**Tomato picking mobile manipulator: product brief**

**Who and why**
- Research stations and greenhouse firms want to show and test robotic tomato picking between real rows.
- They need a self-driving cart with an arm and gripper that finds, picks and carries fruit.

**Picking**
- Fruit 50 to 80 mm across, hanging 0.7 to 1.6 m above the floor, up to 0.5 m out from the cart's side.
- The arm must work round stems without moving the cart.
- Payload in the gripper: 2 kg.

**Cart**
- At most 1.7 m long, 1.0 m wide and 200 kg.
- 0.25 m/s at work; 1 m/s for transfer, arm folded and an operator in control.
- 48 V supply; 2 hours per charge at an average of 900 W.
- Room on top for a 20-inch monitor and a keyboard.

**Safety**
- Touching a person at working speed, the cart stops before anything rigid reaches them.
- Emergency stop to category 1 of IEC 60204-1. Without power the arm must not sink or the gripper open.
- After a stop, staff can free the arm and push the cart.

**Surroundings**
- Damp greenhouses and exhibition halls: wet floors, drips from above.

**Must fit**
- Tool interface: ISO 9409-1-50-4-M6.
- Depth camera: 90 x 25 x 25 mm, two M3 threads 45 mm apart.
- Lidar: 100 mm across, three M4 threads on a 44 mm circle, clear view ahead.

**Business**
- 10 machines a year.
- Build cost up to €60,000; up to €15,000 for all tooling together.
- Our staff must be able to open, repair and reprogram every joint.
- We have a general machine and fabrication shop with printing and electronics assembly. Regional suppliers cast, mould, forge, press, extrude, cut gears and coat.

# The design

**What the row asks of the arm**

The worst fruit hangs 0.95 m from the cart's centre line, measured over the bumpers. With the gripper level, the wrist stays 375 mm behind the fruit, so it must work 575 mm out, from 0.7 to 1.6 m high.

An arm standing on the deck has its shoulder at 734 mm. The wrist is then 866 mm up and 575 mm out, or 1,040 mm away. That asks for a longer arm and more torque at shoulder and elbow. A lifting column would help, but adds a driven axis. I choose a fixed pedestal that puts the shoulder at 1,170 mm, near the middle of the picking band. An upper arm of 437.5 mm and a forearm of 412.5 mm then suffice.

Six axes could place the gripper, but would leave the elbow no freedom beside a stem. A seventh, a roll in the upper arm, lets the elbow swing while the gripper stands still.

**Torque, joint by joint**

The load case is the arm stretched level with 2 kg in the gripper. About 16 kg of arm with its centre 0.585 m out gives 92 N m at the shoulder. The fruit adds 2 x 9.81 x 1.225 = 24 N m.

- **A2, shoulder pitch:** 116 N m to hold, about 188 N m to stop from 120°/s in 0.3 s. A size 25 strain wave gear is rated at 87 N m, so this joint gets size 32. With its 400 W motor it gives 130 N m rated and 220 N m peak.
- **A1, base:** no weight to hold on a level floor. The same stop takes about 72 N m, against 150 N m peak from size 25.
- **A3 and A4:** an estimated 51 N m against 52 N m from size 20. This is the thinnest margin in the arm.
- **A5 and A6:** 13 and 15 N m against 22 N m from size 17. A7 uses the same unit.

Each gear unit brings a crossed roller bearing for the tilting load; its rating has to be confirmed with the supplier. In the narrowest part of the shoulder link's neck, 220 N m makes about 8 MPa.

**One joint in four sizes**

A bought arm would save design work, but its joints go back to the supplier. Ours are built from bought gears, frameless motors, brakes and encoders in turned aluminium housings, each with its own drive board. A1 and A2 share bearings, seals, brake and board, which helps the cost aim.

The spring-applied brakes hold without power: at A2, 2 N m x 101 = 202 N m against 116.

A pitch joint's link is screwed on through a cover opening. At a roll joint no driver reaches the face, so two half clamps wedge the rims together.

**Castings for ten arms**

The tooling budget rules out a die for each of six links. Milling fails too: the shoulder link would start as a block of about 18 kg, and no cutter reaches its hollow. So the links and the arm base are sand-cast in A356 round a core, with 4 mm walls in the links and 5 mm in the base, and milled only where something mates. The covers, wrist handle and fingers are printed in PA12 powder, which needs no tools.

**A cart that presses its own wheels down**

A 10 mm steel floor plate of the cart's plan would weigh 93 kg. A welded frame of 40 x 40 x 2 mm tube has about 11 kg in its main members, so the frame wins under the 200 kg limit. Sheet walls and a 2 mm deck are cut by laser.

Two driven wheels at mid length let the cart turn on the spot; four castors carry the corners. Rigidly mounted, the driven wheels would lose grip on an uneven floor. Each therefore sits on a milled swing arm, whose spring, together with the drive's own weight, presses the tyre down with about 390 N. The pivot lies 150 mm behind the axle. Braking forward with 170 N a wheel adds 170 x 100 / 150 = 113 N of pressure. Braking in reverse takes the same away.

The battery lies low at the rear, opposite the arm. With the arm out sideways, 16 kg x 0.33 m + 2 kg x 0.975 m = 7 kg m tips the cart about its castors. At least 125 kg x 0.25 m = 31 kg m holds it.

**Stopping on contact**

Rubber safety edges lead at both ends. From 0.25 m/s the cart needs 5 mm to switch the edge, 5 mm in the 20 ms of relay and drive, and 0.25² / (2 x 2) = 16 mm to brake: 26 mm. The front edge stands 30 mm ahead of the guard bar.

A stop first brakes the wheels and the arm with their motors. After 0.6 s a safety relay cuts the power and all brakes close. From 1 m/s at 2 m/s² the cart stands after 0.5 s. Backward on a wet floor, at about 1.3 m/s², it takes 0.8 s: the delay must grow or the reverse speed fall.

**Holding the fruit**

One servo turns a pinion between two racks, so both jaws move alike. Rated torque gives 1.2 / (2 x 0.009) = 67 N a jaw. At a friction of 0.3 the pads hold 40 N; 2 kg weighs 20 N. The servo's brake keeps that grip without power.

**Leads and water**

Leads outside the arm catch on plants, so power and control run through the hollow joint shafts. They are tied on both sides of each twisting length and plugged at every joint. The camera's USB lead stays outside, strapped with slack loops. These can catch too; they need a covered way along the arm.

Foam and a gutter seal the deck at the hatch and round the column, and rubber lips seal the joints. The cart is open below, so the electronics stand on a shelf above the frame.

**Building and opening it**

Joint modules are built and wired at the bench. The frame gets its running gear, battery and electronics, then the pedestal, walls and deck. The arm grows from the base outward, module, link and band in turn; covers and gripper follow.

For service, fuses and switches stand beside the battery under a rear hatch. Snap-on covers open the pitch joints. The roll joints take longer, because their clamps must come off. The gripper leaves with one plug and three screws.

**Check against the brief**

- **Size:** met; about 1.51 x 0.90 m over edges and leads.
- **Mass:** estimated at 150 kg, perhaps 170 kg with everything fitted; to be weighed.
- **Picking band:** met at full distance; 0.59 to 1.79 m with the gripper level. The elbow folds only 120°, so at shoulder height fruit nearer than about 0.35 m needs the gripper at an angle. That and work among stems are to be tested.
- **Payload:** to be tested. By calculation the other joints hold it; for A3 and A4 it isn't shown, as their 1 N m to spare rests on an estimate. They need weighed parts, a sum for the stop against their 80 N m peak, and a heat test.
- **Fruit:** size met; the pads open from 40 to 90 mm. The force that ripe fruit bears is to be tested. To carry it, the rear deck still needs a crate.
- **Speed:** met; 0.25 m/s by control, and 570°/s on a 200 mm wheel gives 1.0 m/s.
- **Running time:** 48 x 40 / 900 = 2.1 h on nominal capacity; to be tested.
- **Contact stop:** missed as long as nothing keeps the arm in while the cart drives; the edges' own stop is to be tested. Forward, the 26 mm uses all the room to the charging socket's rubber cap. Backward on a wet floor I estimate 34 mm of the edge's 45. It is missed twice more: a shoe's toe passes under the front edge, 90 mm up, to the guard bar, and in a turn the bare sides can touch first. The front edge must reach lower, and the sides need edges. An arm held out ahead of the edge touches first, and the edges don't cover that. So the cart may drive only while a safety-rated check of the joint angles finds the whole arm over the deck, whose ends lie 50 mm behind the edges' faces; that costs time between plants. How two independent channels read each joint's angle, and how they stop the wheels, has to be worked out.
- **Emergency stop and holding:** holding is met by calculation; the stop is missed in fast reverse on a wet floor, and otherwise to be tested. With the arm stretched ahead, a quick stop may lift the rear castors about 10 mm; what remains with the arm drawn in has to be worked out.
- **Freeing by hand:** a button releases the wheel brakes and lets the keypad free the joints. It needs a live battery; to be tested. With a flat one, a charger at the charging socket feeds it: the brakes' rail takes 2 A and the converters about 6 A of the socket's 10 A; to be tested too. A freed joint lets the arm fall, so each drive board shorts its motor's windings before it opens the brake: the brake rail feeds its gate driver, which turns on the bridge's three lower switches. How slowly the arm then sinks is to be tested before release.
- **Drips and wet floors:** to be tested; spray from below is the weak side. The monitor and keyboard aren't sealed types and need a cover.
- **Interfaces:** met; four M6 on 50 mm at the tool flange, two M3 45 mm apart for the camera, three M4 on 44 mm for the lidar, with nothing on the deck ahead of it.
- **Monitor and keyboard:** met for room. Standing loose, they would need a friction of 2 / 9.81 = 0.2 to stay put in a stop from 1 m/s, which a wet deck doesn't promise. So three steel clips, screwed to the deck, hold the foot of the monitor's stand, and two strips of hook-and-loop tape hold the keyboard. The mouse lies loose and must come off before transfer.
- **Repair:** met; every joint comes apart with a puller and hand tools, apart from a few bonded parts. Reprogramming isn't shown: a way to load firmware over CAN is still to be designed.
- **Cost and tooling:** not costed. Sand casting, printing, laser cutting and shared joint parts serve them.

**Open points, not yet in the model**

- Release waits for the arm check while driving, for the lower and side edges, and for a longer stop delay or a slower reverse.
- Still to be designed: the crate, the covered way for the camera's lead, the cover for monitor and keyboard, and the loading of firmware over CAN.

design.py (build123d, millimetres) builds the pieces and their assembly, and ends with product, the parts list, where each made piece names the folder of its shop programs. Its other words: bodies: what moves as one, the first standing still; joins: how the copies of a body hold; joints: a tree, each at 0 in the pose drawn; stops: copies that meet at the end of a range; loops: pins that close a linkage; couples: gears, screws, belts and cables; rolls: how it runs on the floor; springs: their two ends; cables: drawn only; order: each copy with the way it comes from, and how far; show: about six seconds of the product at work; along: threaded on before the wire is fixed; yearly: how many are made in a year; spec: the ratings, loads, sizes and flows of such a product; drives: what moves each axis; tools: tool points with their payload. Part 1 of 6:

FILE: design.py
"""Tomato picking mobile manipulator: a differential-drive cart, a pedestal, a seven-axis arm and a two-finger gripper."""

import math
from collections import defaultdict, namedtuple
from functools import cache

from build123d import *


class Sizes:
    """A set of named sizes."""

    def __init__(self, **sizes):
        self.__dict__.update(sizes)


# ---------------------------------------------------------------- shop standards
PITCH = {2.5: 0.45, 3: 0.5, 4: 0.7, 5: 0.8, 6: 1, 8: 1.25, 10: 1.5, 12: 1, 20: 1.5, 22: 1}
CLEAR = {2.5: 2.9, 3: 3.4, 4: 4.5, 5: 5.5, 6: 6.6, 8: 9, 10: 11}
CAP_HEAD = {2.5: 4.5, 3: 5.5, 4: 7, 5: 8.5, 6: 10, 8: 13, 10: 16}  # ISO 4762
BUTTON_HEAD = {3: 5.7, 4: 7.6, 5: 9.5, 6: 10.5}  # ISO 7380
SUNK_HEAD = 2.24  # ISO 10642, in diameters
COUNTERBORE = {2.5: 5, 3: 6, 4: 8, 5: 9.5, 6: 11}
LEAD_IN, PILOT_PLAY, FINE_PLAY, BOND_LINE, PRESS_FIT, LIGHT_FIT = 0.5, 0.05, 0.02, 0.06, 0.04, 0.015
CAP_GRIP = 0.6  # by how much the bore of a rubber cap is under its seat
BAND_GRIP = 1.4  # a band is bought 3% under its seat; it is drawn as fitted, and only this much under
CLINCH_HOLE, RIVET_NUT_HOLE, RIVET_NUT_HEAD = 4.2, 9, 10  # for clinch nuts M3 and rivet nuts M6
UP, DOWN = (0, 0, 1), (0, 0, -1)

# ---------------------------------------------------------------- cart
CART_L, CART_W, CORNER_R = 1400, 850, 100
DECK_Z, DECK_T, SKIRT_T, RIM_T, RIM_W = 330, 2, 1.5, 4, 30
SKIRT_Z, SKIRT_END_Z, GUSSET_W = 86, 140, 45
ARCH_W, ARCH_Z, ARCH_R = 200, 160, 60
HATCH_X, HATCH_GAP, HATCH_LIP = -170, 1, 14
GUTTER, GUTTER_X, SEAM_FOAM, COLLAR_FOAM = (20, 3), HATCH_X - 9, (6, 5.5), (16, 3)  # width and thickness of what seals the deck
HINGE_Y, HINGE_L, HINGE_LEAF, HINGE_R, HINGE_HOLES = 320, 44, 19, 4, (12, 14)
HATCH_OPEN, RIB_X, RIB_H = 90, (-180, -600), (10, 26)
GAS_FOOT, GAS_HEAD, STUD_H = (-500, 213), (-280, 312), 12  # x and z of the gas springs' balls with the hatch shut
GAS_L, GAS_TUBE, GAS_ROD, GAS_END = 385, (15, 175), 6, 20  # gas spring 6/15, stroke 150
GROMMET_X, GROMMET_Y, GROMMET_D = -140, 370, 26
DECK_SCREWS = [(x, side * 408) for x in (590, 355, 120, -150) for side in (-1, 1)] + [(686, -270), (686, 270)]
SKIRT_SCREW_X, SKIRT_SCREW_Z, SKIRT_HOLE = (-320, 510), 110, 7
PANEL_W, PANEL_H, PANEL_T, PANEL_Z = 574, 108, 2, 238
PANEL_SCREWS = [(y, PANEL_Z + z) for y in (-279, 279) for z in (-46, 46)]
SIGN_W, SIGN_H, SIGN_Y = 230, 72, -158
PANEL_WINDOW = (-30, 245, 194, 286)  # from y, to y, from z, to z
FITTING_D, FITTING_Z, BUTTON_Y, KEY_Y, CHARGE_Y, ROCKER_Z = 22, 218, (105, 160, 215), 50, -5, 268
HANDLE_X, HANDLE_PITCH = -625, 112
STOP_AT, BEACON_AT, ANTENNA_AT = (-555, 0), (-462, 0), (-510, -100)
LIDAR_X, LIDAR_D, LIDAR_H, LIDAR_PCD = 638, 100, 100, 44
BUMPER_Z, BUMPER_H, BUMPER_W, BUMPER_Y, BUMPER_R, BUMPER_ARC, BUMPER_TAIL = 90, 32, 60, 300, 90, 66, 24
CARRIER_T, CARRIER_H, LAMP_Y = 3, 48, 245
BUMPER_WEB_W, BUMPER_WEB_T, HANGER_Z = 26, 4, BUMPER_Z + 6
BAR_D, BAR_WALL, BAR_R, BAR_X, BAR_Y, BAR_Z, BAR_END, BAR_SCREW_X = 25, 2, 50, 707, 270, 33, 592, (607, 632)
BAR_TIE_Y = (-212, -20)
SLEEVE_D, SLEEVE_WALL, SLEEVE_L = 10, 1.5, 29

TUBE, TUBE_WALL, TUBE_R = 40, 2, 4  # frame
FRAME_Z, RAIL_Y, RAIL_L, CROSS_X = 161, 290, 1320, (-640, -200, 400, 640)
FRAME_TOP = FRAME_Z + TUBE
POST, POST_WALL, POST_R, POST_X, REAR_POST_X, BUFFER_X = 25, 2, 3, (-140, 400), -640, -665
LUG_T, HANGER_Y = 6, BAR_Y - SLEEVE_L / 2
BRACKET_T, BRACKET_W = 5, 40
CASTOR_X, CASTOR_D, CASTOR_TRAIL, CASTOR_HOLES = 480, 125, 40, (60, 80)
WHEEL_D, WHEEL_W, WHEEL_Y, RIM_D, WHEEL_PCD = 200, 50, 320, 170, 60
AXLE_Z, AXLE_D, AXLE_L, HUB_D, HUB_L, HUB_FLANGE, WEB_Z, WEB_T, WASHER_T = WHEEL_D / 2, 20, 43, 40, 44, 80, 32, 8, 3
SWING_W, SWING_R, PIVOT_X, PIVOT_D, BUSH_D, PIVOT_R = 39, 46, -150, 12, 16, 18  # the pivot lies behind the wheel, so that braking presses the tyre down
GEARBOX_D, GEARBOX_PILOT, GEARBOX_PCD, SWING_WALL = 80, 60, 70, 10
SPRING_X, SPRING_SEAT_Z, SEAT_T, SPRING_PAD_T, BUMP_BUFFER = 125, 71, 12, 8, (25, 30, 10)  # the buffer's diameter, height and stud
DROOP, NOSE = 20, (35, 60)  # how far a drive wheel can drop, and from where to where its arm's nose then lies on the rail
SPRING_D, SPRING_WIRE, SPRING_COILS, SPRING_FREE = 36, 3.2, 10, 139  # 390 N on each drive wheel, which leaves half the weight on the castors, and 190 N at full droop
SPRING_L = FRAME_Z - SPRING_PAD_T - SPRING_SEAT_Z
BATTERY, TRAY_Z, TRAY_T, TRAY_SCREW_Y = (370, 260, 180), 72, 2, 100
BATTERY_PAD, PAD_SQUEEZE = (300, 28, 4), 1
BATTERY_X = (CROSS_X[0] + CROSS_X[1]) / 2
SHELF_X, SHELF_W, SHELF_T, SHELF_SCREW_Y, SHELF_NOTCH, KEEPER_LAP = (-654, 393), 548, 4, 200, (494, 290), 10
INNER_ROW, OUTER_ROW = 178, 240  # beside the battery, under the hatch, stands all that is switched, reset or renewed
UNITS = {  # electronics on the shelf: length, width, height, grams, rating, places
    "Vision computer": (200, 170, 70, 2600, "fanless vision computer 24 V 120 W", [(15, -170)]),
    "Arm controller": (200, 170, 60, 2000, "arm and chassis controller 24 V 40 W with CAN and its 120 ohm terminator", [(15, 170)]),
    "Wheel drive": (140, 70, 36, 450, "servo drive 48 V 30 A peak with 24 V logic supply, brake output, quick-stop input and STO", [(260, -225), (260, 225)]),
    "Network switch": (100, 60, 28, 250, "Ethernet switch 5 ports 24 V 4 W", [(260, -70)]),
    "Fuse block": (70, 45, 36, 160, "covered fuse block 58 V with a minus bar: main fuse 60 A, charging fuse 10 A", [(-265, INNER_ROW)]),
    "Supply fuse block": (60, 45, 36, 110, "covered fuse block 58 V with a minus bar: converter fuse 10 A, brake rail fuse 3 A", [(-568, -OUTER_ROW)]),
    "Main switch": (60, 45, 50, 200, "lockable battery switch 58 V 100 A", [(-366, INNER_ROW)]),
    "Contactor": (60, 45, 60, 380, "DC contactor 48 V 100 A, coil 24 V, with mirror contact", [(-462, INNER_ROW), (-558, INNER_ROW)]),
    "Precharge resistor": (40, 45, 20, 60, "precharge resistor 22 ohm 50 W", [(-575, OUTER_ROW)]),
    "Precharge relay": (60, 45, 50, 140, "precharge controller 24 V for a bus of 58 V: 5 A relay for the resistor, coil output at 90% of the battery's voltage, 1 s time-out", [(-558, -INNER_ROW)]),
    "Release relay": (60, 45, 36, 90, "relay module 24 V, two change-over pairs 5 A and a make contact 60 V DC 3 A", [(260, 70)]),
    "Branch block": (90, 45, 45, 240, "covered terminal block 58 V with three fuses 30 A, a minus bar, and terminals for CAN and the brake rail", [(-465, OUTER_ROW)]),
    "Brake chopper": (140, 56, 36, 600, "brake chopper 60 V 30 A with its resistor, 100 W, 1800 W peak", [(-305, OUTER_ROW)]),
    "Safety relay": (100, 45, 70, 300, "two-channel safety relay 24 V with instant and delayed contacts, contactor feedback and manual reset", [(-285, -INNER_ROW)]),
    "Control fuse block": (90, 45, 36, 120, "covered fuse block 32 V, twelve fuses 1 A to 7.5 A, with a minus bar", [(-425, -INNER_ROW)]),
    "Converter 24 V": (110, 60, 32, 420, "DC converter 48 V to 24 V 15 A", [(-290, -OUTER_ROW)]),
    "Converter 12 V": (110, 60, 32, 380, "DC converter 48 V to 12 V 10 A", [(-440, -OUTER_ROW)]),
}
UNIT_EAR = 8
RELIEF_X, RELIEF, RELIEF_SCREW_Y = 340, (20, 110, 25), 48  # the strain relief bar on the shelf
RELIEF_WAYS = {"power": (-29, 13), "monitor": (-12, 4.5), "CAN": (0, 3.5), "keyboard": (12, 3), "camera": (24, 3.5), "pendant": (36, 4)}  # y and diameter of each lead in it

# ---------------------------------------------------------------- pedestal
COLUMN_X, COLUMN, COLUMN_WALL, COLUMN_R = 516, 140, 3, 8
FOOT_T, FOOT_BOLTS, COLUMN_WAY = 10, (160, 200), 110
COLUMN_Z = FRAME_TOP + 2 * FOOT_T
PLATE_Z, PLATE_T, PLATE_X, PLATE_L, PLATE_W = 766, 10, 486, 280, 240
PLUG_T, PLUG_SCREWS = 12, 84
PORT_D, PORTS = 20, [(-20, 590), (-40, 555), (0, 555), (40, 555)]  # y and z of the cable ports in the rear wall, high enough to let the deck slide up for service
OUTLET_D, OUTLET_Y, OUTLET_Z, COLUMN_GAP = 32, 25, 70, 2  # where the cables leave under the deck

# ---------------------------------------------------------------- arm
ARM_X, SHOULDER_H, UPPER_ARM, FOREARM = 522, 404, 437.5, 412.5
POSE = (30, 65, 6, 100, 124, 78, 8)
RANGES = (170, 120, 170, 120, 170, 120, 170)  # each way from the upright arm, kept by the controller
RATIO = 101  # 100:1 gear with its cup held and its rigid ring as the output
WALL, STOCK, JOINT_GAP, BAND_T = 4, 2, 1, 1.5
COLLAR_LAP, LIP_SQUEEZE = 1.5, 0.3  # how far a roll joint's band laps from its clamp onto its link, and how far any band's lip is bent by the face that it runs on
LEDGE_T, WEB, COVER_RIM, COVER_WALL, SPIGOT_WALL, CATCH_DEPTH, CATCH_W = 8, 6, 8, 2.5, 1.4, 6, 14
GASKET_W, GASKET_T, GASKET_SEAT = 2, 2, 1.4  # foam under each cover
MODULE_TURN, DOWEL_ANGLE, DOWEL_OUT = -30, 15, 5  # how a module lies in its link; where its output's dowel stands, and how far out
MOTOR_LEAD, SENSOR_LEAD, BRAKE_LEAD, NOTCH_W = 90, 120, 57, 4  # degrees round a module, and the notch for the sensor's lead
BOARD_T, BUS_D, THIN_LEAD, BEND = 1.6, 3, 1.5, 3.2  # the arm's inner cables, and the radius of any cable's bend in diameters
HUB_SCREWS, FLAT_DEPTH, WAVE_ROOM, CAM_Z, LEAD_SLEEVE_L = 8, 0.4, 1.2, (-6, -15), 10
SHIM_T, SHIM_PLAY = 0.2, 0.2  # the friction shim between flexspline and torque sensor
NOSE_Z, WAVE_SQUEEZE, TUBE_FLOAT = -3, 0.4, 0.5  # where a motor shaft steps down to its nose; the tube's bearing has end float, and takes no thrust
SNAP_T, SNAP_W, SNAP_DEPTH, SNAP_PLAY = 1.2, 1.75, 0.5, 0.05  # snap rings WR on the motor shafts
RETAINER_T, RETAINER_LAP, RETAINER_PINCH = 1.5, 1.5, 0.1  # the front bearing stands this much proud of its plate, so that the retainer squeezes it
JOINT_PLUG, SOCKET_H, PLUG_H = (10, 16), 12, 10  # the connector between two joints
LANE_R, CORE_TIE, TIE_POST = 1.75, (2.5, 1), (3, 6)  # the bundle of three cores, the tie round it, and the post that it is tied to
ANCHOR_D, ANCHOR_PCD, ANCHOR_T, ANCHOR_WALL, FLANGE_LIFT, BOARD_LIFT, TIE_ROOM = 35, 28, 2.5, 2, 2, 3, 5
SOCKET_Z = FLANGE_LIFT + ANCHOR_T + TIE_ROOM + ANCHOR_T
SPIGOT_Z, SEAL_FLOOR, TUBE_T, TUBE_SHOULDER, TUBE_BEARING_W = -2.5, 2, 1, 1.5, 4
RING_Z, HEAD_GAP, READ_HEAD = -8, 0.5, (5.5, 7, 2.5)  # the encoder rings' face, from the brake's end
CLAMP_LAP, CLAMP_PLAY, CLAMP_CONE, CLAMP_SLIT = 2.5, 0.4, 15, 1.5


class Drive(Sizes):
    """A joint module along Z: 0 is the end face of the link that houses it, and the output is toward +Z.
    kin is the size whose bearings, seals, brake, encoders and board it shares, and whose sizes it has unless others are given."""

    def __init__(self, kin=None, **sizes):
        super().__init__(**{**(vars(kin) if kin else {}), **sizes})
        self.kin = kin or self
        self.bore, self.outside, self.width, self.race = self.bearing
        self.seat = self.bore - 1
        self.gear_z = -self.gap - self.gear_l
        self.plate_z = self.gear_z - self.sensor_t
        self.lip_z = self.plate_z - self.plate_t
        self.ledge_z = self.lip_z - self.lip_t
        self.front_z = self.plate_z - 1 - self.width
        self.stator_z = self.front_z - RETAINER_T - 3 - self.stator_l
        self.rear_z = self.stator_z - 3
        self.back_z = self.rear_z - self.back_t
        self.brake_z = self.back_z - self.brake_l
        self.end_z = self.brake_z - 1 + TUBE_FLOAT
        self.ring_z = self.brake_z + RING_Z
        self.board_z = self.ring_z - HEAD_GAP - READ_HEAD[2]
        self.post_l = round(self.back_z - 3 - self.board_z)
        self.leg, flange_rim, link_rim = self.clamp
        self.face_z = JOINT_GAP + self.leg + flange_rim  # where a roll joint's flange and link meet
        self.rim_z = self.face_z + link_rim
        self.band = self.rim_z + self.leg + 1 - JOINT_GAP


# Joint modules. Rated torque: that of the gear (137, 87, 52 and 31 N m), or what the motor gives through it, if that is less.
LARGE = Drive(size=25, watts=400, amps=10, fuse=15, gear_d=110, gear_l=30, gap=5, ring_d=86, cup_d=63, spigot_d=58, hub_pcd=40, hub_l=10, mount_pcd=102, mounts=6, mount=4, mount_l=55, case_l=45,
              out_pcd=77, out=5, out_l=16, dowel_l=16, flange_d=92, flange_t=14, roll_l=20, neck_bore=62, clamp=(5.5, 4, 9), clamp_d=131, sensor_t=6, plate_t=4, lip_t=6.5,
              pilot_d=92, motor_d=83, stator_d=76, stator_l=28, rotor_d=50, code=6805, bearing=(25, 37, 7, 28.8), shaft_bore=19, nose_seal=(22, 28, 4), hub_seal=(25, 32, 4),
              tube_d=17, tube_bearing=(6703, 23), back_t=10, brake_d=58, brake_l=14, brake_nm=2, brake_w=10, wave_t=0.6, post_pcd=70, lead_r=33, lead_d=2, lead_hole=6,
              board_d=82, opening=96, rated=87, peak=150, speed=120, grams=(780, 330, 70, 110, 150, 520, 170, 260, 40))
MEDIUM = Drive(size=20, watts=200, amps=6, fuse=10, gear_d=90, gear_l=25, gap=4, ring_d=71, cup_d=51, spigot_d=46, hub_pcd=32, hub_l=8, mount_pcd=83, mounts=6, mount=3, mount_l=50, case_l=40,
               out_pcd=62, out=4, out_l=16, dowel_l=12, flange_d=76, flange_t=12, roll_l=12, neck_bore=50, clamp=(2.5, 2.5, 3.5), clamp_d=107, sensor_t=5, plate_t=4, lip_t=6.5,
               pilot_d=74, motor_d=66, stator_d=60, stator_l=22, rotor_d=38, code=6804, bearing=(20, 32, 7, 23.8), shaft_bore=16, nose_seal=(18, 24, 3), hub_seal=(20, 26, 4),
               tube_d=15, tube_bearing=(6702, 21), back_t=10, brake_d=46, brake_l=12, brake_nm=1, brake_w=8, wave_t=0.5, post_pcd=56, lead_r=25.5, lead_d=1.6, lead_hole=5,
               board_d=66, opening=78, rated=52, peak=80, speed=150, grams=(420, 220, 40, 60, 90, 260, 75, 140, 25))
SMALL = Drive(size=17, watts=100, amps=3, fuse=5, gear_d=80, gear_l=21, gap=4, ring_d=60, cup_d=44, spigot_d=39, hub_pcd=30, hub_l=8, mount_pcd=73, mounts=6, mount=3, mount_l=45, case_l=35,
              out_pcd=52, out=3, out_l=12, dowel_l=12, flange_d=64, flange_t=11, roll_l=12, neck_bore=42, clamp=(2, 2, 3), clamp_d=85, sensor_t=5, plate_t=4, lip_t=6.5,
              pilot_d=64, motor_d=56, stator_d=49, stator_l=16, rotor_d=31, code=6803, bearing=(17, 26, 5, 19.9), shaft_bore=13, nose_seal=(15, 21, 3), hub_seal=(17, 23, 3),
              tube_d=12, tube_bearing=(6701, 18), back_t=9, brake_d=34, brake_l=11, brake_nm=0.4, brake_w=6, wave_t=0.4, post_pcd=48, lead_r=19.5, lead_d=1.3, lead_hole=5,
              board_d=58, opening=72, rated=22, peak=40, speed=180, grams=(300, 160, 28, 38, 65, 120, 35, 45, 12))
# The shoulder holds 116 N m with the arm level and 2 kg in the gripper, and needs 188 N m to stop it from full speed in 0.3 s. Its motor gives 1.9 N m, and 3.2 N m peak.
HEAVY = Drive(LARGE, size=32, gear_d=122, gear_l=34, ring_d=100, cup_d=81, spigot_d=74, hub_pcd=56, hub_l=10, mount_pcd=114, mounts=12, mount_l=60, case_l=50,
              out_pcd=91, out=6, flange_d=106, sensor_t=6.5, pilot_d=104, motor_d=97, stator_d=90, stator_l=30, rotor_d=60, opening=104, rated=130, peak=220,
              grams=(1100, 380, 130, 210, 210, 780, 270))
DRIVES = (LARGE, HEAVY, MEDIUM, MEDIUM, SMALL, SMALL, SMALL)

# Links 1 to 6: the pitch axis is Y, the roll axis is X. The barrel of radius r stands on the plane y = split, is straight to y = straight and closes at y = top;
# its cover parts at y = seam. The neck runs through rows (x, y0, y1, width) to the roll joint at x = end. Odd links house the pitch drive, even links the roll drive.
SHOULDER_LINK = Sizes(odd=True, held=HEAVY, driven=LARGE, r=66, split=-25, straight=78, top=138, full=0.78, seam=114, blend=30, end=208, band=LARGE.band,
                      rows=[(20, -17, 82, 92), (60, -18, 82, 92), (80, -22, 81, 95), (97, -34, 78, 100), (117, -51, 74, 110), (137, -62, 70, 123), (157, -67, 68, 132), (180, -67, 67, 134), (214, -67, 67, 134)])
UPPER_ARM_LINK = Sizes(odd=False, held=MEDIUM, driven=HEAVY, r=64, split=26, straight=88, top=110, full=1.3, seam=101, blend=3, end=279, band=6,
                       rows=[(20, 36, 90, 82), (72, 35, 89, 88), (92, 14, 84, 95), (117, -21, 73, 102), (147, -44, 62, 107), (182, -54, 56, 110), (220, -55, 55, 110), (285, -55, 55, 110)])
ELBOW_LINK = Sizes(odd=True, held=MEDIUM, driven=MEDIUM, r=53, split=-22, straight=72, top=120, full=0.78, seam=100, blend=24, end=157.5, band=MEDIUM.band,
                   rows=[(16, -15, 72, 72), (50, -15, 72, 72), (68, -20, 70, 74), (84, -35, 66, 86), (102, -50, 59, 103), (118, -55, 55, 110), (135, -55, 55, 110), (163, -55, 55, 110)])
FOREARM_LINK = Sizes(odd=False, held=SMALL, driven=MEDIUM, r=51, split=23, straight=74, top=93, full=1.3, seam=85, blend=3, end=207, band=6,
                     rows=[(16, 33, 75, 58), (59, 32, 74, 60), (76, 9, 68, 70), (94, -23, 59, 83), (114, -41, 50, 91), (138, -45, 46, 92), (170, -45, 45, 90), (213, -45, 45, 90)])
WRIST_LINK = Sizes(odd=True, held=SMALL, driven=SMALL, r=47, split=-20, straight=70, top=108, full=0.75, seam=87, blend=24, end=204.5, band=SMALL.band,
                   rows=[(14, -13, 54, 60), (46, -13, 54, 60), (60, -16, 54, 63), (75, -29, 53, 73), (93, -42, 51, 86), (113, -45, 47, 90), (150, -45, 45, 90), (210, -45, 45, 90)])
HAND_LINK = Sizes(odd=False, held=SMALL, driven=SMALL, r=46, split=21, straight=70, top=83, full=1.6, seam=77, blend=3, end=188, band=6,
                  rows=[(14, 31, 69, 58), (53, 30, 69, 64), (68, 6, 64, 74), (84, -25, 56, 83), (102, -41, 49, 88), (124, -44, 45, 88), (150, -44, 44, 88), (194, -44, 44, 88)])
LINKS = {"Shoulder": SHOULDER_LINK, "Upper arm": UPPER_ARM_LINK, "Elbow": ELBOW_LINK, "Forearm": FOREARM_LINK, "Wrist": WRIST_LINK, "Hand": HAND_LINK}

BASE_H = SHOULDER_H - SHOULDER_LINK.end - JOINT_GAP
BASE_FLARE = [(94, 10), (90, 50), (84, 84), (77, 120), (70.5, 160), (67.3, 190), (67, 200)]  # radius, height
BASE_FOOT, BASE_FOOT_T, BASE_BOLTS, BASE_RING, BASE_WALL = 192, 13, 160, 6, 5
BASE_STEP_Z, BASE_STEP = 55, 1.5
BASE_DOWELS, BASE_DOWEL = [(56, 80), (-56, -80)], (6, 12)
BASE_DOWEL_DEPTH, BASE_SLOT = BASE_DOWEL[1] / 2 + 1, (8, BASE_DOWEL[0] + PILOT_PLAY)  # the base takes the first dowel in a hole, and the second in a slot of this length and width
BOX_X, BOX_W, BOX_H, BOX_SLOPE, BOX_DRAFT, PLUG_Y, PLUG_Z = -172, 120, 72, 15, 2, -25, 44
LID_X, LID_Z, LID_T, LID_HOLES = -132, 36, 1, (20, 38)
REAR_PLATE, REAR_PLATE_Z, REAR_PLATE_HOLES = (94, 54, 3), 36, (84, 44)
SIGNAL_AT, SIGNAL_PLUG_L = (-40, -8), 40  # the small plug, from the large one
TOP_LID_X, TOP_LID_HOLES, LID_RIM = -133, (14, 88), 4.5
STRIP_X, STRIP = -112, (10, 100, 2)

# ---------------------------------------------------------------- tool
FLANGE_D, FLANGE_Z, FLANGE_PCD, FLANGE_PILOT, FLANGE_DOWEL = 63, 60, 50, 31.5, 6  # ISO 9409-1-50-4-M6
COLLAR_D, COLLAR_Z, HANDLE_Z = 88, 16, 48
HANDLE_ANGLE, KNOB_R, KNOB_D, KNOB_BACK, KNOB_FRONT, KEYPAD_D = 100, 76, 56, -36, 40, 46
KEYPAD_BOSS, KEYPAD_SCREW_Z, BEZEL_D = (KEYPAD_D - 4.4, 7), KNOB_BACK + 7.5, 54
TOOL_SOCKET_ANGLE, TOOL_SOCKET_Z, TOOL_SOCKET_L, TOOL_SOCKET_ROOM = 270, 31, (10, 12), 19  # the gripper's socket, M8 to IEC 61076-2-104: its thread and head, and room for a box spanner
TOOL_PLUG_R, TOOL_PLUG_L, TOOL_LEAD, TOOL_WAY, TOOL_WAY_Z = 72, 18, 4, 8, 24  # its angled plug, its lead, and where that enters the gripper
TOOL_PLATE_T, SPIGOT_H, CAMERA_X, CAMERA, CAMERA_HOLES, MAST_W = 6, 3, 112, (25, 90, 25), 45, 64
BODY, BODY_R, BODY_WALL, BODY_SCREWS, POCKET, POCKET_R = (66, 112, 42), 3, 6, (54, 100), (56, 88), 7
BODY_TOP, BODY_END = TOOL_PLATE_T + BODY[2], (BODY[1] - POCKET[1]) / 2
SERVO, SERVO_Y, SERVO_HOLES = (40, 58, 34), -10, (16, 38)
GUIDE_X, GUIDE_L, GUIDE_H, GUIDE_HOLES, CARRIAGE, CARRIAGE_HOLES = 22, 100, 10, (-40, -20, 0, 20, 40), (20, 40), (15, 16)  # MGN9H guide
GUIDE_SCREWS = GUIDE_HOLES[:3]
PINION_TEETH, MODULE, BACKLASH, RACK_T, RACK_TAIL = 18, 1, 0.1, 6, -9
JAW_Y, JAW_TRAVEL, PAD_Y, PAD, FINGER_L = 30, 25, 45, (38, 44, 3), 86
FINGER_FOOT, FINGER_ROOT, FINGER_TIP = 16, 12, 5
RACK_Z = BODY_TOP + GUIDE_H
STOP_PINS = [(30, JAW_Y + CARRIAGE[1] / 2 + 1.5), (30, JAW_Y - JAW_TRAVEL - CARRIAGE[1] / 2 - 1.5)]


# ================================================================ features
Bore = namedtuple("Bore", "at along d depth kind sink", defaults=("plain", 0))  # kind: plain, tap or ream; sink: the countersink's diameter


def polar(r, angle, z=0):
    return (r * math.cos(math.radians(angle)), r * math.sin(math.radians(angle)), z)


def circle_of(pcd, count, first, z=0):
    return [polar(pcd / 2, first + 360 * k / count, z) for k in range(count)]


def corners(a, b, x=0, y=0):
    return [(x + u * a / 2, y + v * b / 2) for u in (-1, 1) for v in (-1, 1)]


def facing(at, way):
    """A place whose Z points along way."""
    return Plane(origin=tuple(at), z_dir=tuple(way)).location


def turned(section, axis=Axis.Z):
    """The solid of a half section [(radius, height), ...] about Z."""
    with BuildPart() as part:
        with BuildSketch(Plane.XZ):
            Polygon(*section, align=None)
        revolve(axis=axis)
    return part.part.solid()


def ring(d_in, d_out, z0, z1):
    return turned([(d_in / 2, z0), (d_out / 2, z0), (d_out / 2, z1), (d_in / 2, z1)])


def broken(section):
    """A half section in which each corner (radius, height, size) is chamfered."""
    out = []
    for k, corner in enumerate(section):
        if len(corner) == 2:
            out.append(corner)
            continue
        for other in (section[k - 1], section[(k + 1) % len(section)]):
            share = corner[2] / math.dist(corner[:2], other[:2])
            out.append(tuple(a + (b - a) * share for a, b in zip(corner[:2], other[:2])))
    return out


def drill_depth(hole):
    return hole.depth + (2 * PITCH[hole.d] if hole.kind == "tap" else 0.5 if hole.kind == "ream" else 0)


def drill_d(hole):
    return round(hole.d - PITCH[hole.d] + 0.01, 1) if hole.kind == "tap" else hole.d - 0.2 if hole.kind == "ream" else hole.d


@cache
def hole_shape(hole):
    r, core, deep = hole.d / 2, drill_d(hole) / 2, drill_depth(hole)
    mouth = [(hole.sink / 2, 0), (r, r - hole.sink / 2)] if hole.sink else [(r, 0)]
    pilot = [(core, -hole.depth), (core, -deep)] if core < r else []
    return turned([(0, 0), *mouth, (r, -hole.depth), *pilot, (0, -deep - 0.6 * core)])


def drilled(holes):
    """The room that these holes take, each with its drill's point."""
    return [facing(h.at, -Vector(h.along)) * hole_shape(h._replace(at=0, along=0)) for h in holes]


def tapped(points, d, depth, along=DOWN):
    return [Bore(p, along, d, depth, "tap") for p in points]


def through(points, d, depth, along=DOWN, sunk=False):
    return [Bore(p, along, CLEAR[d], depth, "plain", SUNK_HEAD * d if sunk else 0) for p in points]


def female(holes):
    """The tapped holes of a bought part."""
    return [{"male": False, "d": h.d, "pitch": PITCH[h.d], "from": list(h.at), "to": list(Vector(h.at) + Vector(h.along) * h.depth)} for h in holes if h.kind == "tap"]


def male(d, z0, z1):
    return [{"male": True, "d": d, "pitch": PITCH[d], "from": [0, 0, z0], "to": [0, 0, z1]}]


def bent_strip(points, t, radius):
    """The section of a bent sheet whose middle line runs through points; radius is the inner one."""
    path = [Vector(p) for p in points]
    ways = [(b - a).normalized() for a, b in zip(path, path[1:])]
    left = [Vector(-w.Y, w.X) for w in ways]
    mitres = [left[0], *((a + b) / (1 + a.dot(b)) for a, b in zip(left, left[1:])), left[-1]]
    with BuildSketch() as section:
        Polygon(*[p - m * (t / 2) for p, m in zip(path, mitres)], *[p + m * (t / 2) for p, m in zip(path, mitres)][::-1], align=None)
        for p, m, a, b in zip(path[1:], mitres[1:], ways, ways[1:]):
            inward = math.copysign(t / 2, a.cross(b).Z)
            for corner, r in ((p + m * inward, radius), (p - m * inward, radius + t)):
                fillet(section.vertices().sort_by_distance(corner)[0], r)
    return section.sketch


ON = (Align.CENTER, Align.CENTER, Align.MIN)
UNDER = (Align.CENTER, Align.CENTER, Align.MAX)


# ================================================================ standard parts
@cache
def make_screw(standard, d, length):
    tip = min(0.12 * d, 0.6)
    shank = [(0, -length), (d / 2 - tip, -length), (d / 2, tip - length)]
    if standard == "ISO4762":
        r, top = CAP_HEAD[d] / 2, d
        head = [(d / 2, 0), (r, 0), (r, 0.9 * d), (r - 0.1 * d, d)]
    elif standard == "ISO7380":
        r, top = BUTTON_HEAD[d] / 2, 0.55 * d
        head = [(d / 2, 0), (r, 0), (r, 0.08 * d), (0.8 * r, 0.33 * d), (0.45 * r, top)]
    elif standard == "ISO10642":
        top, head = 0, [(d / 2, (1 - SUNK_HEAD) * d / 2), (SUNK_HEAD * d / 2, 0)]
    else:
        top, head = 0, [(d / 2, 0)]
    with BuildPart() as screw:
        add(turned([*shank, *head, (0, top)]))
        with BuildSketch(Plane.XY.offset(top)):
            RegularPolygon((0.4 if standard == "ISO4762" else 0.28) * d, 6, major_radius=False)
        extrude(amount=-0.45 * d, mode=Mode.SUBTRACT)
    return screw.part


@cache
def make_ring(d_in, d_out, height):
    """A washer, bush, band or bearing ring that stands on z = 0."""
    with BuildPart() as part:
        Cylinder(d_out / 2, height, align=ON)
        Cylinder(d_in / 2, height, align=ON, mode=Mode.SUBTRACT)
    return part.part


@cache
def make_dowel(d, length):
    with BuildPart() as dowel:
        Cylinder(d / 2, length, align=ON)
        chamfer(dowel.edges().filter_by(GeomType.CIRCLE), d / 10)
    return dowel.part


@cache
def make_nut(d, flats, height):
    with BuildPart() as nut:
        with BuildSketch():
            RegularPolygon(flats / 2, 6, major_radius=False)
            Circle(d / 2, mode=Mode.SUBTRACT)
        extrude(amount=height)
    return nut.part


@cache
def make_lock_nut():
    with BuildPart() as nut:  # ISO 7040 M8
        add(make_nut(8, 13, 6.8))
        add(turned([(4, 6.8), (6.1, 6.8), (5.2, 9.2), (4, 9.2)]))
    return nut.part


@cache
def make_clinch_nut():
    with BuildPart() as nut:
        add(turned([(1.5, -0.9), (CLINCH_HOLE / 2, -0.9), (CLINCH_HOLE / 2, 0), (3.15, 0), (3.15, 1.5), (1.5, 1.5)]))
    return nut.part


RIVET_NUT_THREAD = (-5, -12)


@cache
def make_rivet_nut():
    """As set in the wall of a frame tube."""
    r, head, (top, end) = RIVET_NUT_HOLE / 2, RIVET_NUT_HEAD / 2, RIVET_NUT_THREAD
    with BuildPart() as nut:
        add(turned([(3.5, 0), (head, 0), (r, r - head), (r, -TUBE_WALL), (6, -TUBE_WALL), (6, -TUBE_WALL - 2), (r, -TUBE_WALL - 2), (r, end), (3, end), (3, top), (3.5, top)]))
    return nut.part


@cache
def make_clip():
    with BuildPart() as clip:  # DIN 6799, groove 9
        with BuildSketch():
            Circle(9.25)
            Circle(4.5, mode=Mode.SUBTRACT)
            Rectangle(10, 7.6, align=(Align.MIN, Align.CENTER), mode=Mode.SUBTRACT)
        extrude(amount=1.1)
    return clip.part


# ================================================================ joint modules
def mount_points(j, z):
    return circle_of(j.mount_pcd, j.mounts, 180 / j.mounts, z)


def case_points(j, z):
    return circle_of(j.mount_pcd, 3, 60, z)


def post_points(j, z):
    return circle_of(j.post_pcd, 3, 30, z)


def rim_holes(j, z, depth):
    return through(mount_points(j, z) + case_points(j, z), j.mount, depth)


def clocking_hole(j, z, depth):
    """For the dowel that clocks a module in its link."""
    return [Bore((j.mount_pcd / 2, 0, z), DOWN, j.mount, depth, "ream")]


def notch_r(j):
    return j.pilot_d / 2 - 2 * THIN_LEAD


def lead_notch(j):
    """The torque sensor's lead is laid into this from the side, and runs on along the motor's outside."""
    with BuildPart() as notch:
        with Locations(Rot(0, 0, SENSOR_LEAD) * Pos(notch_r(j), 0, j.gear_z)):
            Box(j.gear_d / 2, NOTCH_W, j.gear_z - j.back_z, align=(Align.MIN, Align.CENTER, Align.MAX))
    return notch.part


def motor_housing_section(j):
    pilot, r, seat, floor = (j.pilot_d - PILOT_PLAY) / 2, j.motor_d / 2, (j.stator_d + BOND_LINE) / 2, j.rear_z - j.width - WAVE_ROOM
    return broken([(seat, j.lip_z, LEAD_IN), (j.gear_d / 2, j.lip_z, LEAD_IN), (j.gear_d / 2, j.ledge_z, LEAD_IN), (pilot, j.ledge_z), (pilot, j.ledge_z - LEDGE_T + 2, 1),
                   (r, j.ledge_z - LEDGE_T + 2), (r, j.back_z, LEAD_IN), (j.outside / 2 - 2, j.back_z, LEAD_IN), (j.outside / 2 - 2, floor),
                   (j.outside / 2, floor), (j.outside / 2, j.rear_z, LEAD_IN), (seat - 2, j.rear_z), (seat - 2, j.stator_z), (seat, j.stator_z)])


def motor_housing_holes(j):
    lead = Bore(polar(j.lead_r, MOTOR_LEAD, j.back_z), UP, j.lead_hole, j.back_t + 0.5)
    return (through(mount_points(j, j.lip_z), j.mount, j.lip_t + 1) + tapped(case_points(j, j.lip_z), j.mount, j.lip_t + 2) + clocking_hole(j, j.lip_z, j.lip_t + 1)
            + tapped(post_points(j, j.back_z), 3, 6, UP) + [lead])


@cache
def make_motor_housing(j):
    with BuildPart() as housing:
        add(turned(motor_housing_section(j)))
        add(lead_notch(j), mode=Mode.SUBTRACT)
        add(drilled(motor_housing_holes(j)), mode=Mode.SUBTRACT)
    return housing.part


@cache
def make_lead_sleeve(hole):
    with BuildPart() as sleeve:
        add(ring(hole - 1.2, hole + 0.16, 0, LEAD_SLEEVE_L))
    return sleeve.part


def bearing_plate_section(j):
    spigot, boss = j.gear_d / 2 - 8 - FINE_PLAY / 2, (j.stator_d + BOND_LINE - FINE_PLAY) / 2
    back = j.front_z + RETAINER_PINCH
    return broken([(j.outside / 2 - 1.5, j.plate_z + 1.3, 0.3), (spigot, j.plate_z + 1.3, 0.3), (spigot, j.plate_z), (j.gear_d / 2, j.plate_z, LEAD_IN), (j.gear_d / 2, j.lip_z, LEAD_IN),
                   (boss, j.lip_z), (boss, back, LEAD_IN), (j.outside / 2, back, LEAD_IN), (j.outside / 2, j.plate_z - 1), (j.outside / 2 - 1.5, j.plate_z - 1)])


def retainer_points(j, z):
    return circle_of(j.outside + 9, 3, 0, z)


def bearing_plate_holes(j):
    return rim_holes(j, j.plate_z, j.plate_t + 1) + tapped(retainer_points(j, j.front_z + RETAINER_PINCH), 3, j.width + 4, UP)


@cache
def make_bearing_plate(j):
    with BuildPart() as plate:
        add(turned(bearing_plate_section(j)))
        add(lead_notch(j), mode=Mode.SUBTRACT)
        add(drilled(bearing_plate_holes(j)), mode=Mode.SUBTRACT)
    return plate.part


@cache
def make_retainer(j):
    """Clamps the front bearing's outer ring in its plate. With a snap ring ahead of the inner ring, that bearing takes the gear's thrust both ways."""
    with BuildPart() as retainer:
        with BuildSketch():
            Circle(j.outside / 2 + 9)
            Circle(j.outside / 2 - RETAINER_LAP, mode=Mode.SUBTRACT)
            with Locations(*retainer_points(j, 0)):
                Circle(CLEAR[3] / 2, mode=Mode.SUBTRACT)
        extrude(amount=RETAINER_T)
    return retainer.part


@cache
def make_snap_ring(shaft):
    with BuildPart() as snap:
        with BuildSketch():
            Circle(shaft / 2 - SNAP_DEPTH + SNAP_W)
            Circle(shaft / 2 - SNAP_DEPTH, mode=Mode.SUBTRACT)
            Rectangle(shaft, 2, align=(Align.MIN, Align.CENTER), mode=Mode.SUBTRACT)
        extrude(amount=SNAP_T)
    return snap.part


@cache
def make_motor_race(j, inner):
    """A ring of a rotor's deep-groove bearing. Its balls are drawn as one rib on the outer ring, which runs in the inner ring's groove."""
    r, z = j.race / 2 + (0 if inner else 0.05), j.width / 2
    back = j.bore / 2 if inner else j.outside / 2
    with BuildPart() as race:
        add(turned([(back, 0), (r, 0), (r, z - 1.5), (r - 0.6, z - 0.9), (r - 0.6, z + 0.9), (r, z + 1.5), (r, j.width), (back, j.width)]))
    return race.part


@cache
def make_wave_washer(j):
    """Preloads the motor's bearings with 30 N; it is drawn higher than its room, as free."""
    t, r = j.wave_t, j.outside / 2
    with BuildPart() as washer:
        with BuildSketch(Plane.XZ):
            with BuildLine():
                crests = [(r * u / 2, WAVE_ROOM + WAVE_SQUEEZE / 2 - t if u % 2 else -WAVE_SQUEEZE / 2) for u in range(-3, 4)]
                Spline(*crests)
                Spline(*[(x, z + t) for x, z in crests])
                for x, z in (crests[0], crests[-1]):
                    Line((x, z), (x, z + t))
            make_face()
        extrude(amount=r, both=True)
        add(ring(j.outside - 4.4, j.outside - 0.4, -1, WAVE_ROOM + 1), mode=Mode.INTERSECT)
    return washer.part


@cache
def make_seal(shaft, outside, width):
    """A lip seal whose lip looks toward -Z."""
    r, lip = (outside + PRESS_FIT) / 2, (shaft - 2 * PRESS_FIT) / 2
    with BuildPart() as seal:
        add(turned([(lip, 0.8), (lip + 0.6, 0.2), (lip + 1.2, 0.2), (lip + 1.2, width - 1), (r - 1, width - 1), (r - 1, 0), (r, 0), (r, width), (lip + 0.5, width), (lip, 1.3)]))
    return seal.part


def rotor_seat(j):
    return j.bore + 2.5


def seal_track(j):
    return j.bore - 0.1  # h11


def flat_x(j):
    return j.seat / 2 - FLAT_DEPTH


def shaft_flats(j):
    """From where to where the flats run that drive the wave generator and the brake's hub."""
    return [(CAM_Z[1], NOSE_Z), (j.end_z, j.back_z - 1)]


def snap_seats(j):
    """The shaft's size under each snap ring, and the face that the ring holds: the wave generator's hub and the front bearing."""
    return [(j.seat, CAM_Z[0]), (j.bore, j.front_z + j.width)]


def shaft_grooves(j):
    return [(d - 2 * SNAP_DEPTH, z, z + SNAP_T + SNAP_PLAY) for d, z in snap_seats(j)]


def ground_seats(j):
    """Diameter, from and to: both seal tracks, the wave generator's seat (n5) and both journals (k5)."""
    front, rear = j.front_z + j.width + 1, j.rear_z - j.width - 1.5
    return [(j.nose_seal[0], NOSE_Z, SEAL_FLOOR - 0.5), (j.seat + 0.02, CAM_Z[1], NOSE_Z), (seal_track(j), front, CAM_Z[1]), (j.bore + 0.01, j.front_z, front), (j.bore + 0.01, rear, j.rear_z)]


def motor_shaft_section(j, stock=0):
    nose, cam, track, journal, _ = (d / 2 + stock for d, _, _ in ground_seats(j))
    end, middle, hollow, tip = (j.seat - BOND_LINE) / 2, rotor_seat(j) / 2, j.shaft_bore / 2, SEAL_FLOOR - 0.5
    front, rear = j.front_z + j.width + 1, j.rear_z - j.width - 1.5
    return broken([(hollow, tip, 0.2), (nose, tip, 0.4), (nose, NOSE_Z), (cam, NOSE_Z, 0.3), (cam, CAM_Z[1]), (track, CAM_Z[1], 0.2), (track, front), (journal, front - 0.5), (journal, j.front_z),
                   (middle, j.front_z, 0.3), (middle, j.stator_z + 2), (middle + 1.5, j.stator_z + 2), (middle + 1.5, j.stator_z - 1), (middle, j.stator_z - 1), (middle, j.rear_z), (journal, j.rear_z),
                   (journal, rear + 1), (j.bore / 2 - 0.1, rear), (j.bore / 2 - 0.1, j.back_z - 1), (end, j.back_z - 1), (end, j.end_z, 0.3), (hollow, j.end_z, 0.3)])


@cache
def make_motor_shaft(j):
    with BuildPart() as shaft:
        add(turned(motor_shaft_section(j)))
        for d, z0, z1 in shaft_grooves(j):
            add(ring(d, j.outside, z0, z1), mode=Mode.SUBTRACT)
        for z0, z1 in shaft_flats(j):
            with Locations((flat_x(j), 0, z0)):
                Box(2, j.seat, z1 - z0, align=(Align.MIN, Align.CENTER, Align.MIN), mode=Mode.SUBTRACT)
    return shaft.part


def bore_flat(j, z0, z1):
    """What makes a hub's bore a D."""
    with BuildPart() as flat:
        with Locations((flat_x(j) + BOND_LINE / 2, 0, z0)):
            Box(1, 8, z1 - z0, align=(Align.MIN, Align.CENTER, Align.MIN))
    return flat.part


def tube_bore(j):
    return j.tube_d - 2 * TUBE_T


def flange_underside(j):
    """What both flanges share: the spigot for the gear, a pocket for the seal, and a seat with a shoulder for the cable tube."""
    spigot, pocket, seat, shoulder = (j.spigot_d - FINE_PLAY) / 2, j.nose_seal[1] / 2, j.tube_d / 2 + FINE_PLAY, j.flange_t - TUBE_SHOULDER
    return [(spigot, 0), (spigot, SPIGOT_Z, LEAD_IN), (pocket, SPIGOT_Z, LEAD_IN), (pocket, SEAL_FLOOR), (seat, SEAL_FLOOR, 0.3), (seat, shoulder), (tube_bore(j) / 2, shoulder), (tube_bore(j) / 2, j.flange_t, 0.3)]


def output_dowel(j, z, depth, sign=1):
    """For the dowel that clocks a link on its flange; sign is -1 as seen from the link."""
    return [Bore(polar(j.out_pcd / 2, sign * DOWEL_ANGLE, z), DOWN, j.out, depth, "ream")]


def anchor_points(z):
    return circle_of(ANCHOR_PCD, 2, 0, z)


def anchor_holes(j):
    return tapped(anchor_points(j.flange_t), 3, 6.5)


def output_flange_section(j):
    r = (j.flange_d - PILOT_PLAY) / 2
    return broken([(r, j.flange_t, LEAD_IN), (r, 0, LEAD_IN), *flange_underside(j)])


def output_flange_holes(j):
    return (through(circle_of(j.out_pcd, 6, 0, j.flange_t), j.out, j.flange_t + 1) + tapped(circle_of(j.out_pcd, 6, 30, j.flange_t), j.out, j.flange_t + 2)
            + output_dowel(j, j.flange_t, j.flange_t + 1) + anchor_holes(j))


@cache
def make_output_flange(j):
    """Of a pitch joint: its link is screwed to its face, through the cover's opening."""
    with BuildPart() as flange:
        add(turned(output_flange_section(j)))
        with Locations(*circle_of(j.out_pcd, 6, 0, j.flange_t)):
            Cylinder(COUNTERBORE[j.out] / 2, j.out + 0.5, align=UNDER, mode=Mode.SUBTRACT)
        add(drilled(output_flange_holes(j)), mode=Mode.SUBTRACT)
    return flange.part

def on_cone(j, out):
    """A point of the cone under a roll flange's rim, so far outside the rim's edge."""
    return (j.flange_d / 2 + out, JOINT_GAP + j.leg + out * math.tan(math.radians(CLAMP_CONE)))


def roll_flange_section(j):
    r, pilot = j.flange_d / 2, (j.neck_bore - PILOT_PLAY) / 2
    return broken([(pilot, j.flange_t, LEAD_IN), (pilot, j.face_z), (r, j.face_z, 0.3), on_cone(j, 0), on_cone(j, -CLAMP_LAP), (r - CLAMP_LAP, 0, 0.3), *flange_underside(j)])


def roll_flange_holes(j):
    return through(circle_of(j.out_pcd, 6, 0, j.face_z), j.out, j.face_z + 1, sunk=True) + output_dowel(j, j.face_z, j.face_z + 1) + anchor_holes(j)


@cache
def make_roll_flange(j):
    """Of a roll joint, where no driver gets at the face: two half clamps wedge its rim against the link's."""
    with BuildPart() as flange:
        add(turned(roll_flange_section(j)))
        add(drilled(roll_flange_holes(j)), mode=Mode.SUBTRACT)
    return flange.part


def clamp_blank_section(j):
    inner, r, top = j.flange_d / 2 - CLAMP_LAP + CLAMP_PLAY, j.clamp_d / 2, j.rim_z + j.leg
    return broken([(inner, JOINT_GAP, 0.3), (r, JOINT_GAP, 0.3), (r, top, 0.3), (inner, top, 0.3)])


def clamp_groove(j):
    """One flank lies on the flange's cone, the other flat on the link's rim."""
    mouth, root = on_cone(j, CLAMP_PLAY - CLAMP_LAP - 1), on_cone(j, CLAMP_PLAY)
    return [mouth, root, (root[0], j.rim_z), (mouth[0], j.rim_z)]


def clamp_screw_seat(j):
    return ((j.flange_d + j.clamp_d) / 4 - 0.3, 2 * j.out, (JOINT_GAP + j.rim_z + j.leg) / 2)


def clamp_holes(j):
    x, seat, z = clamp_screw_seat(j)
    return through([(x, CLAMP_SLIT / 2, z)], j.out, seat, (0, 1, 0)) + tapped([(-x, CLAMP_SLIT / 2, z)], j.out, seat + 1, (0, 1, 0))


@cache
def make_half_clamp(j):
    with BuildPart() as clamp:
        add(turned(clamp_blank_section(j)))
        add(turned(clamp_groove(j)), mode=Mode.SUBTRACT)
        split(bisect_by=Plane.ZX.offset(CLAMP_SLIT / 2), keep=Keep.TOP)
        with BuildSketch(Plane(clamp_screw_seat(j), (1, 0, 0), (0, 1, 0))):
            SlotCenterPoint((j.clamp_d / 8, 0), (0, 0), 2 * j.out)
        extrude(amount=j.clamp_d / 2, mode=Mode.SUBTRACT)
        add(drilled(clamp_holes(j)), mode=Mode.SUBTRACT)
    return clamp.part


def cable_tube_ends(j):
    return j.ring_z, j.flange_t - TUBE_SHOULDER


@cache
def make_cable_tube(j):
    with BuildPart() as tube:
        add(ring(tube_bore(j), j.tube_d, *cable_tube_ends(j)))
    return tube.part


@cache
def make_cable_bush(j):
    """Lines a mouth of the cable tube, where the cores twist. They pass it with only their crimped contacts on, which are latched in their socket afterwards."""
    r = tube_bore(j) / 2
    with BuildPart() as bush:
        add(turned(broken([(r - 1, -9, 0.3), (r + 0.04, -9, 0.3), (r + 0.04, 0), (r + 2, 0), (r + 2, 1.5), (r - 1, 1.5, 0.8)])))
    return bush.part


def tube_bearing_z(j):
    return j.brake_z - 1.5 - TUBE_BEARING_W


@cache
def make_tube_race(j, inner):
    """A ring of the bearing that steadies the cable tube's rear end."""
    race = j.tube_d + 2.2
    return make_ring(j.tube_d, race, TUBE_BEARING_W) if inner else make_ring(race + 0.1, j.tube_bearing[1], TUBE_BEARING_W)


def ring_seat_r(j):
    return j.tube_d / 2 + 8.5


def encoder_hub_section(j):
    z, end, bore, shoulder, seat = j.brake_z, tube_bearing_z(j), (j.seat - BOND_LINE - PRESS_FIT) / 2, j.tube_d / 2 + 1.5, ring_seat_r(j) - BOND_LINE / 2
    front, floor = j.end_z + 4, end + TUBE_BEARING_W + TUBE_FLOAT
    return broken([(bore, front, 0.3), (j.seat / 2 + 2, front, 0.3), (j.seat / 2 + 2, z - 1), (ring_seat_r(j) + 1.5, z - 1), (ring_seat_r(j) + 1.5, z - 3), (seat, z - 3), (seat, end, 0.3),
                   (j.tube_bearing[1] / 2, end, 0.3), (j.tube_bearing[1] / 2, floor), (shoulder, floor), (shoulder, j.end_z), (bore, j.end_z)])


@cache
def make_encoder_hub(j):
    """On the motor shaft's end: it keeps the brake's hub on, carries the motor's encoder ring, and holds the bearing of the cable tube; a puller takes it off by its flange."""
    with BuildPart() as hub:
        add(turned(encoder_hub_section(j)))
    return hub.part


def roller_row(j, play):
    """The outline of the crossed rollers between the gear's case and its output ring."""
    r, z = j.ring_d / 2 + play, -j.gap - 5
    return [(r, z + 2.5 + play), (r + 2.5, z), (r, z - 2.5 - play)]


@cache
def make_gear_case(j):
    r = j.ring_d / 2 + 0.04
    with BuildPart() as case:
        add(turned([(j.gear_d / 2, j.gear_z), (j.gear_d / 2, -j.gap), (r, -j.gap), *roller_row(j, 0.04), (r, j.gear_z)]))
        add(drilled(rim_holes(j, -j.gap, j.gear_l)), mode=Mode.SUBTRACT)
    return case.part


def gear_output_holes(j):
    return tapped(circle_of(j.out_pcd, 6, 0), j.out, 10)


@cache
def make_gear_output(j):
    r, end = j.ring_d / 2, -j.gap - 11
    with BuildPart() as output:
        add(turned([(j.spigot_d / 2, -3.5), (j.spigot_d / 2, -0.5), (j.spigot_d / 2 + 0.5, 0), (r, 0), *roller_row(j, 0), (r, end), (j.cup_d / 2 + 0.2, end), (j.cup_d / 2 + 0.2, -3.5)]))
        add(drilled(gear_output_holes(j)), mode=Mode.SUBTRACT)
    return output.part


def hub_points(j, z):
    return circle_of(j.hub_pcd, HUB_SCREWS, 180 / HUB_SCREWS, z)


def flexspline_holes(j):
    return tapped(hub_points(j, j.gear_z), j.out, 6, UP)


@cache
def make_flexspline(j):
    r, hub, hole = j.cup_d / 2, j.hub_pcd / 2 + j.out, j.hub_seal[1] / 2
    with BuildPart() as cup:
        add(turned([(hole, j.gear_z), (hub, j.gear_z), (hub, j.gear_z + 1.5), (r, j.gear_z + 1.5), (r, -4.5), (r - 0.6, -4.5), (r - 0.6, j.gear_z + 2.1), (hub, j.gear_z + 2.1), (hub, j.gear_z + 6), (hole, j.gear_z + 6)]))
        add(drilled(flexspline_holes(j)), mode=Mode.SUBTRACT)
    return cup.part


@cache
def make_friction_shim(j):
    """Clamped between the flexspline's hub and the torque sensor, it keeps them from slipping on each other."""
    with BuildPart() as shim:
        with BuildSketch(Plane.XY.offset(j.gear_z)):
            Circle(j.hub_pcd / 2 + j.out)
            Circle((j.hub_seal[1] + SHIM_PLAY) / 2, mode=Mode.SUBTRACT)
            with Locations(*hub_points(j, 0)):
                Circle(CLEAR[j.out] / 2, mode=Mode.SUBTRACT)
        extrude(amount=-SHIM_T)
    return shim.part


@cache
def make_wave_generator(j):
    r, hub = j.cup_d / 2 - 0.7, j.seat / 2 + 3
    with BuildPart() as cam:
        add(turned([(j.seat / 2, CAM_Z[0]), (r, CAM_Z[0]), (r, -12), (hub, -12), (hub, CAM_Z[1]), (j.seat / 2, CAM_Z[1])]))
        add(bore_flat(j, CAM_Z[1], CAM_Z[0]))
    return cam.part


@cache
def make_torque_sensor(j):
    """A closed disc with a spigot for the gear's case and one for the flexspline."""
    hole, hub, case, rim = j.bore / 2 + 0.5, (j.hub_seal[1] - FINE_PLAY) / 2, j.ring_d / 2 + 0.04 - FINE_PLAY / 2, j.gear_d / 2 - 8
    with BuildPart() as sensor:
        add(turned([(hole, j.gear_z + 1.5), (hub, j.gear_z + 1.5), (hub, j.gear_z - SHIM_T), (case - 2, j.gear_z - SHIM_T), (case - 2, j.gear_z + 1.5), (case, j.gear_z + 1.5), (case, j.gear_z), (j.gear_d / 2, j.gear_z),
                    (j.gear_d / 2, j.plate_z), (rim, j.plate_z), (rim, j.plate_z + 1.5), (hole, j.plate_z + 1.5)]))
        add(drilled(rim_holes(j, j.gear_z, j.sensor_t) + through(hub_points(j, j.plate_z + 1.5), j.out, j.sensor_t - 1.5, UP, sunk=True)), mode=Mode.SUBTRACT)
    return sensor.part


@cache
def make_stator(j):
    with BuildPart() as stator:
        add(ring(j.rotor_d + 1, j.stator_d, j.stator_z, j.stator_z + j.stator_l))
    return stator.part


@cache
def make_rotor(j):
    with BuildPart() as rotor:
        add(ring(rotor_seat(j) + BOND_LINE, j.rotor_d, j.stator_z + 2, j.stator_z + j.stator_l - 2))
    return rotor.part


@cache
def make_brake(j):
    r, hole, pilot, z = j.brake_d / 2, j.seat / 2 + 2.3, j.outside / 2 - 2 - PILOT_PLAY, j.back_z
    with BuildPart() as brake:
        with BuildSketch(Plane.XY.offset(z)):
            with PolarLocations(j.post_pcd / 2, 3, 30):
                Circle(4)
                Rectangle(10, 8, align=(Align.MAX, Align.CENTER))
                Circle(CLEAR[3] / 2, mode=Mode.SUBTRACT)
            Circle(r - 1, mode=Mode.SUBTRACT)
        extrude(amount=-3)
        add(turned([(hole, z + 1), (pilot, z + 1), (pilot, z), (r, z), (r, j.brake_z), (hole, j.brake_z), (hole, z - 5.2), (r - 1.5, z - 5.2), (r - 1.5, z - 2.8), (hole, z - 2.8)]))
    return brake.part


@cache
def make_brake_disc(j):
    hub, z, end = j.seat / 2 + 2, j.back_z, j.end_z + 4.1
    with BuildPart() as disc:
        add(turned([(j.seat / 2, z - 1), (hub, z - 1), (hub, z - 3), (j.brake_d / 2 - 2, z - 3), (j.brake_d / 2 - 2, z - 5), (hub, z - 5), (hub, end), (j.seat / 2, end)]))
        add(bore_flat(j, end, z - 1))
    return disc.part


@cache
def make_motor_magnet(j):
    with BuildPart() as magnet:
        add(ring(2 * ring_seat_r(j), 2 * ring_seat_r(j) + 10, j.ring_z, j.brake_z - 3))
    return magnet.part


@cache
def make_output_magnet(j):
    bore, r, z = (j.tube_d - LIGHT_FIT) / 2, ring_seat_r(j) - 1.5, tube_bearing_z(j)
    with BuildPart() as magnet:
        add(turned([(bore, z), (bore + 1, z), (bore + 1, z - 0.5), (r, z - 0.5), (r, j.ring_z), (bore, j.ring_z)]))
    return magnet.part
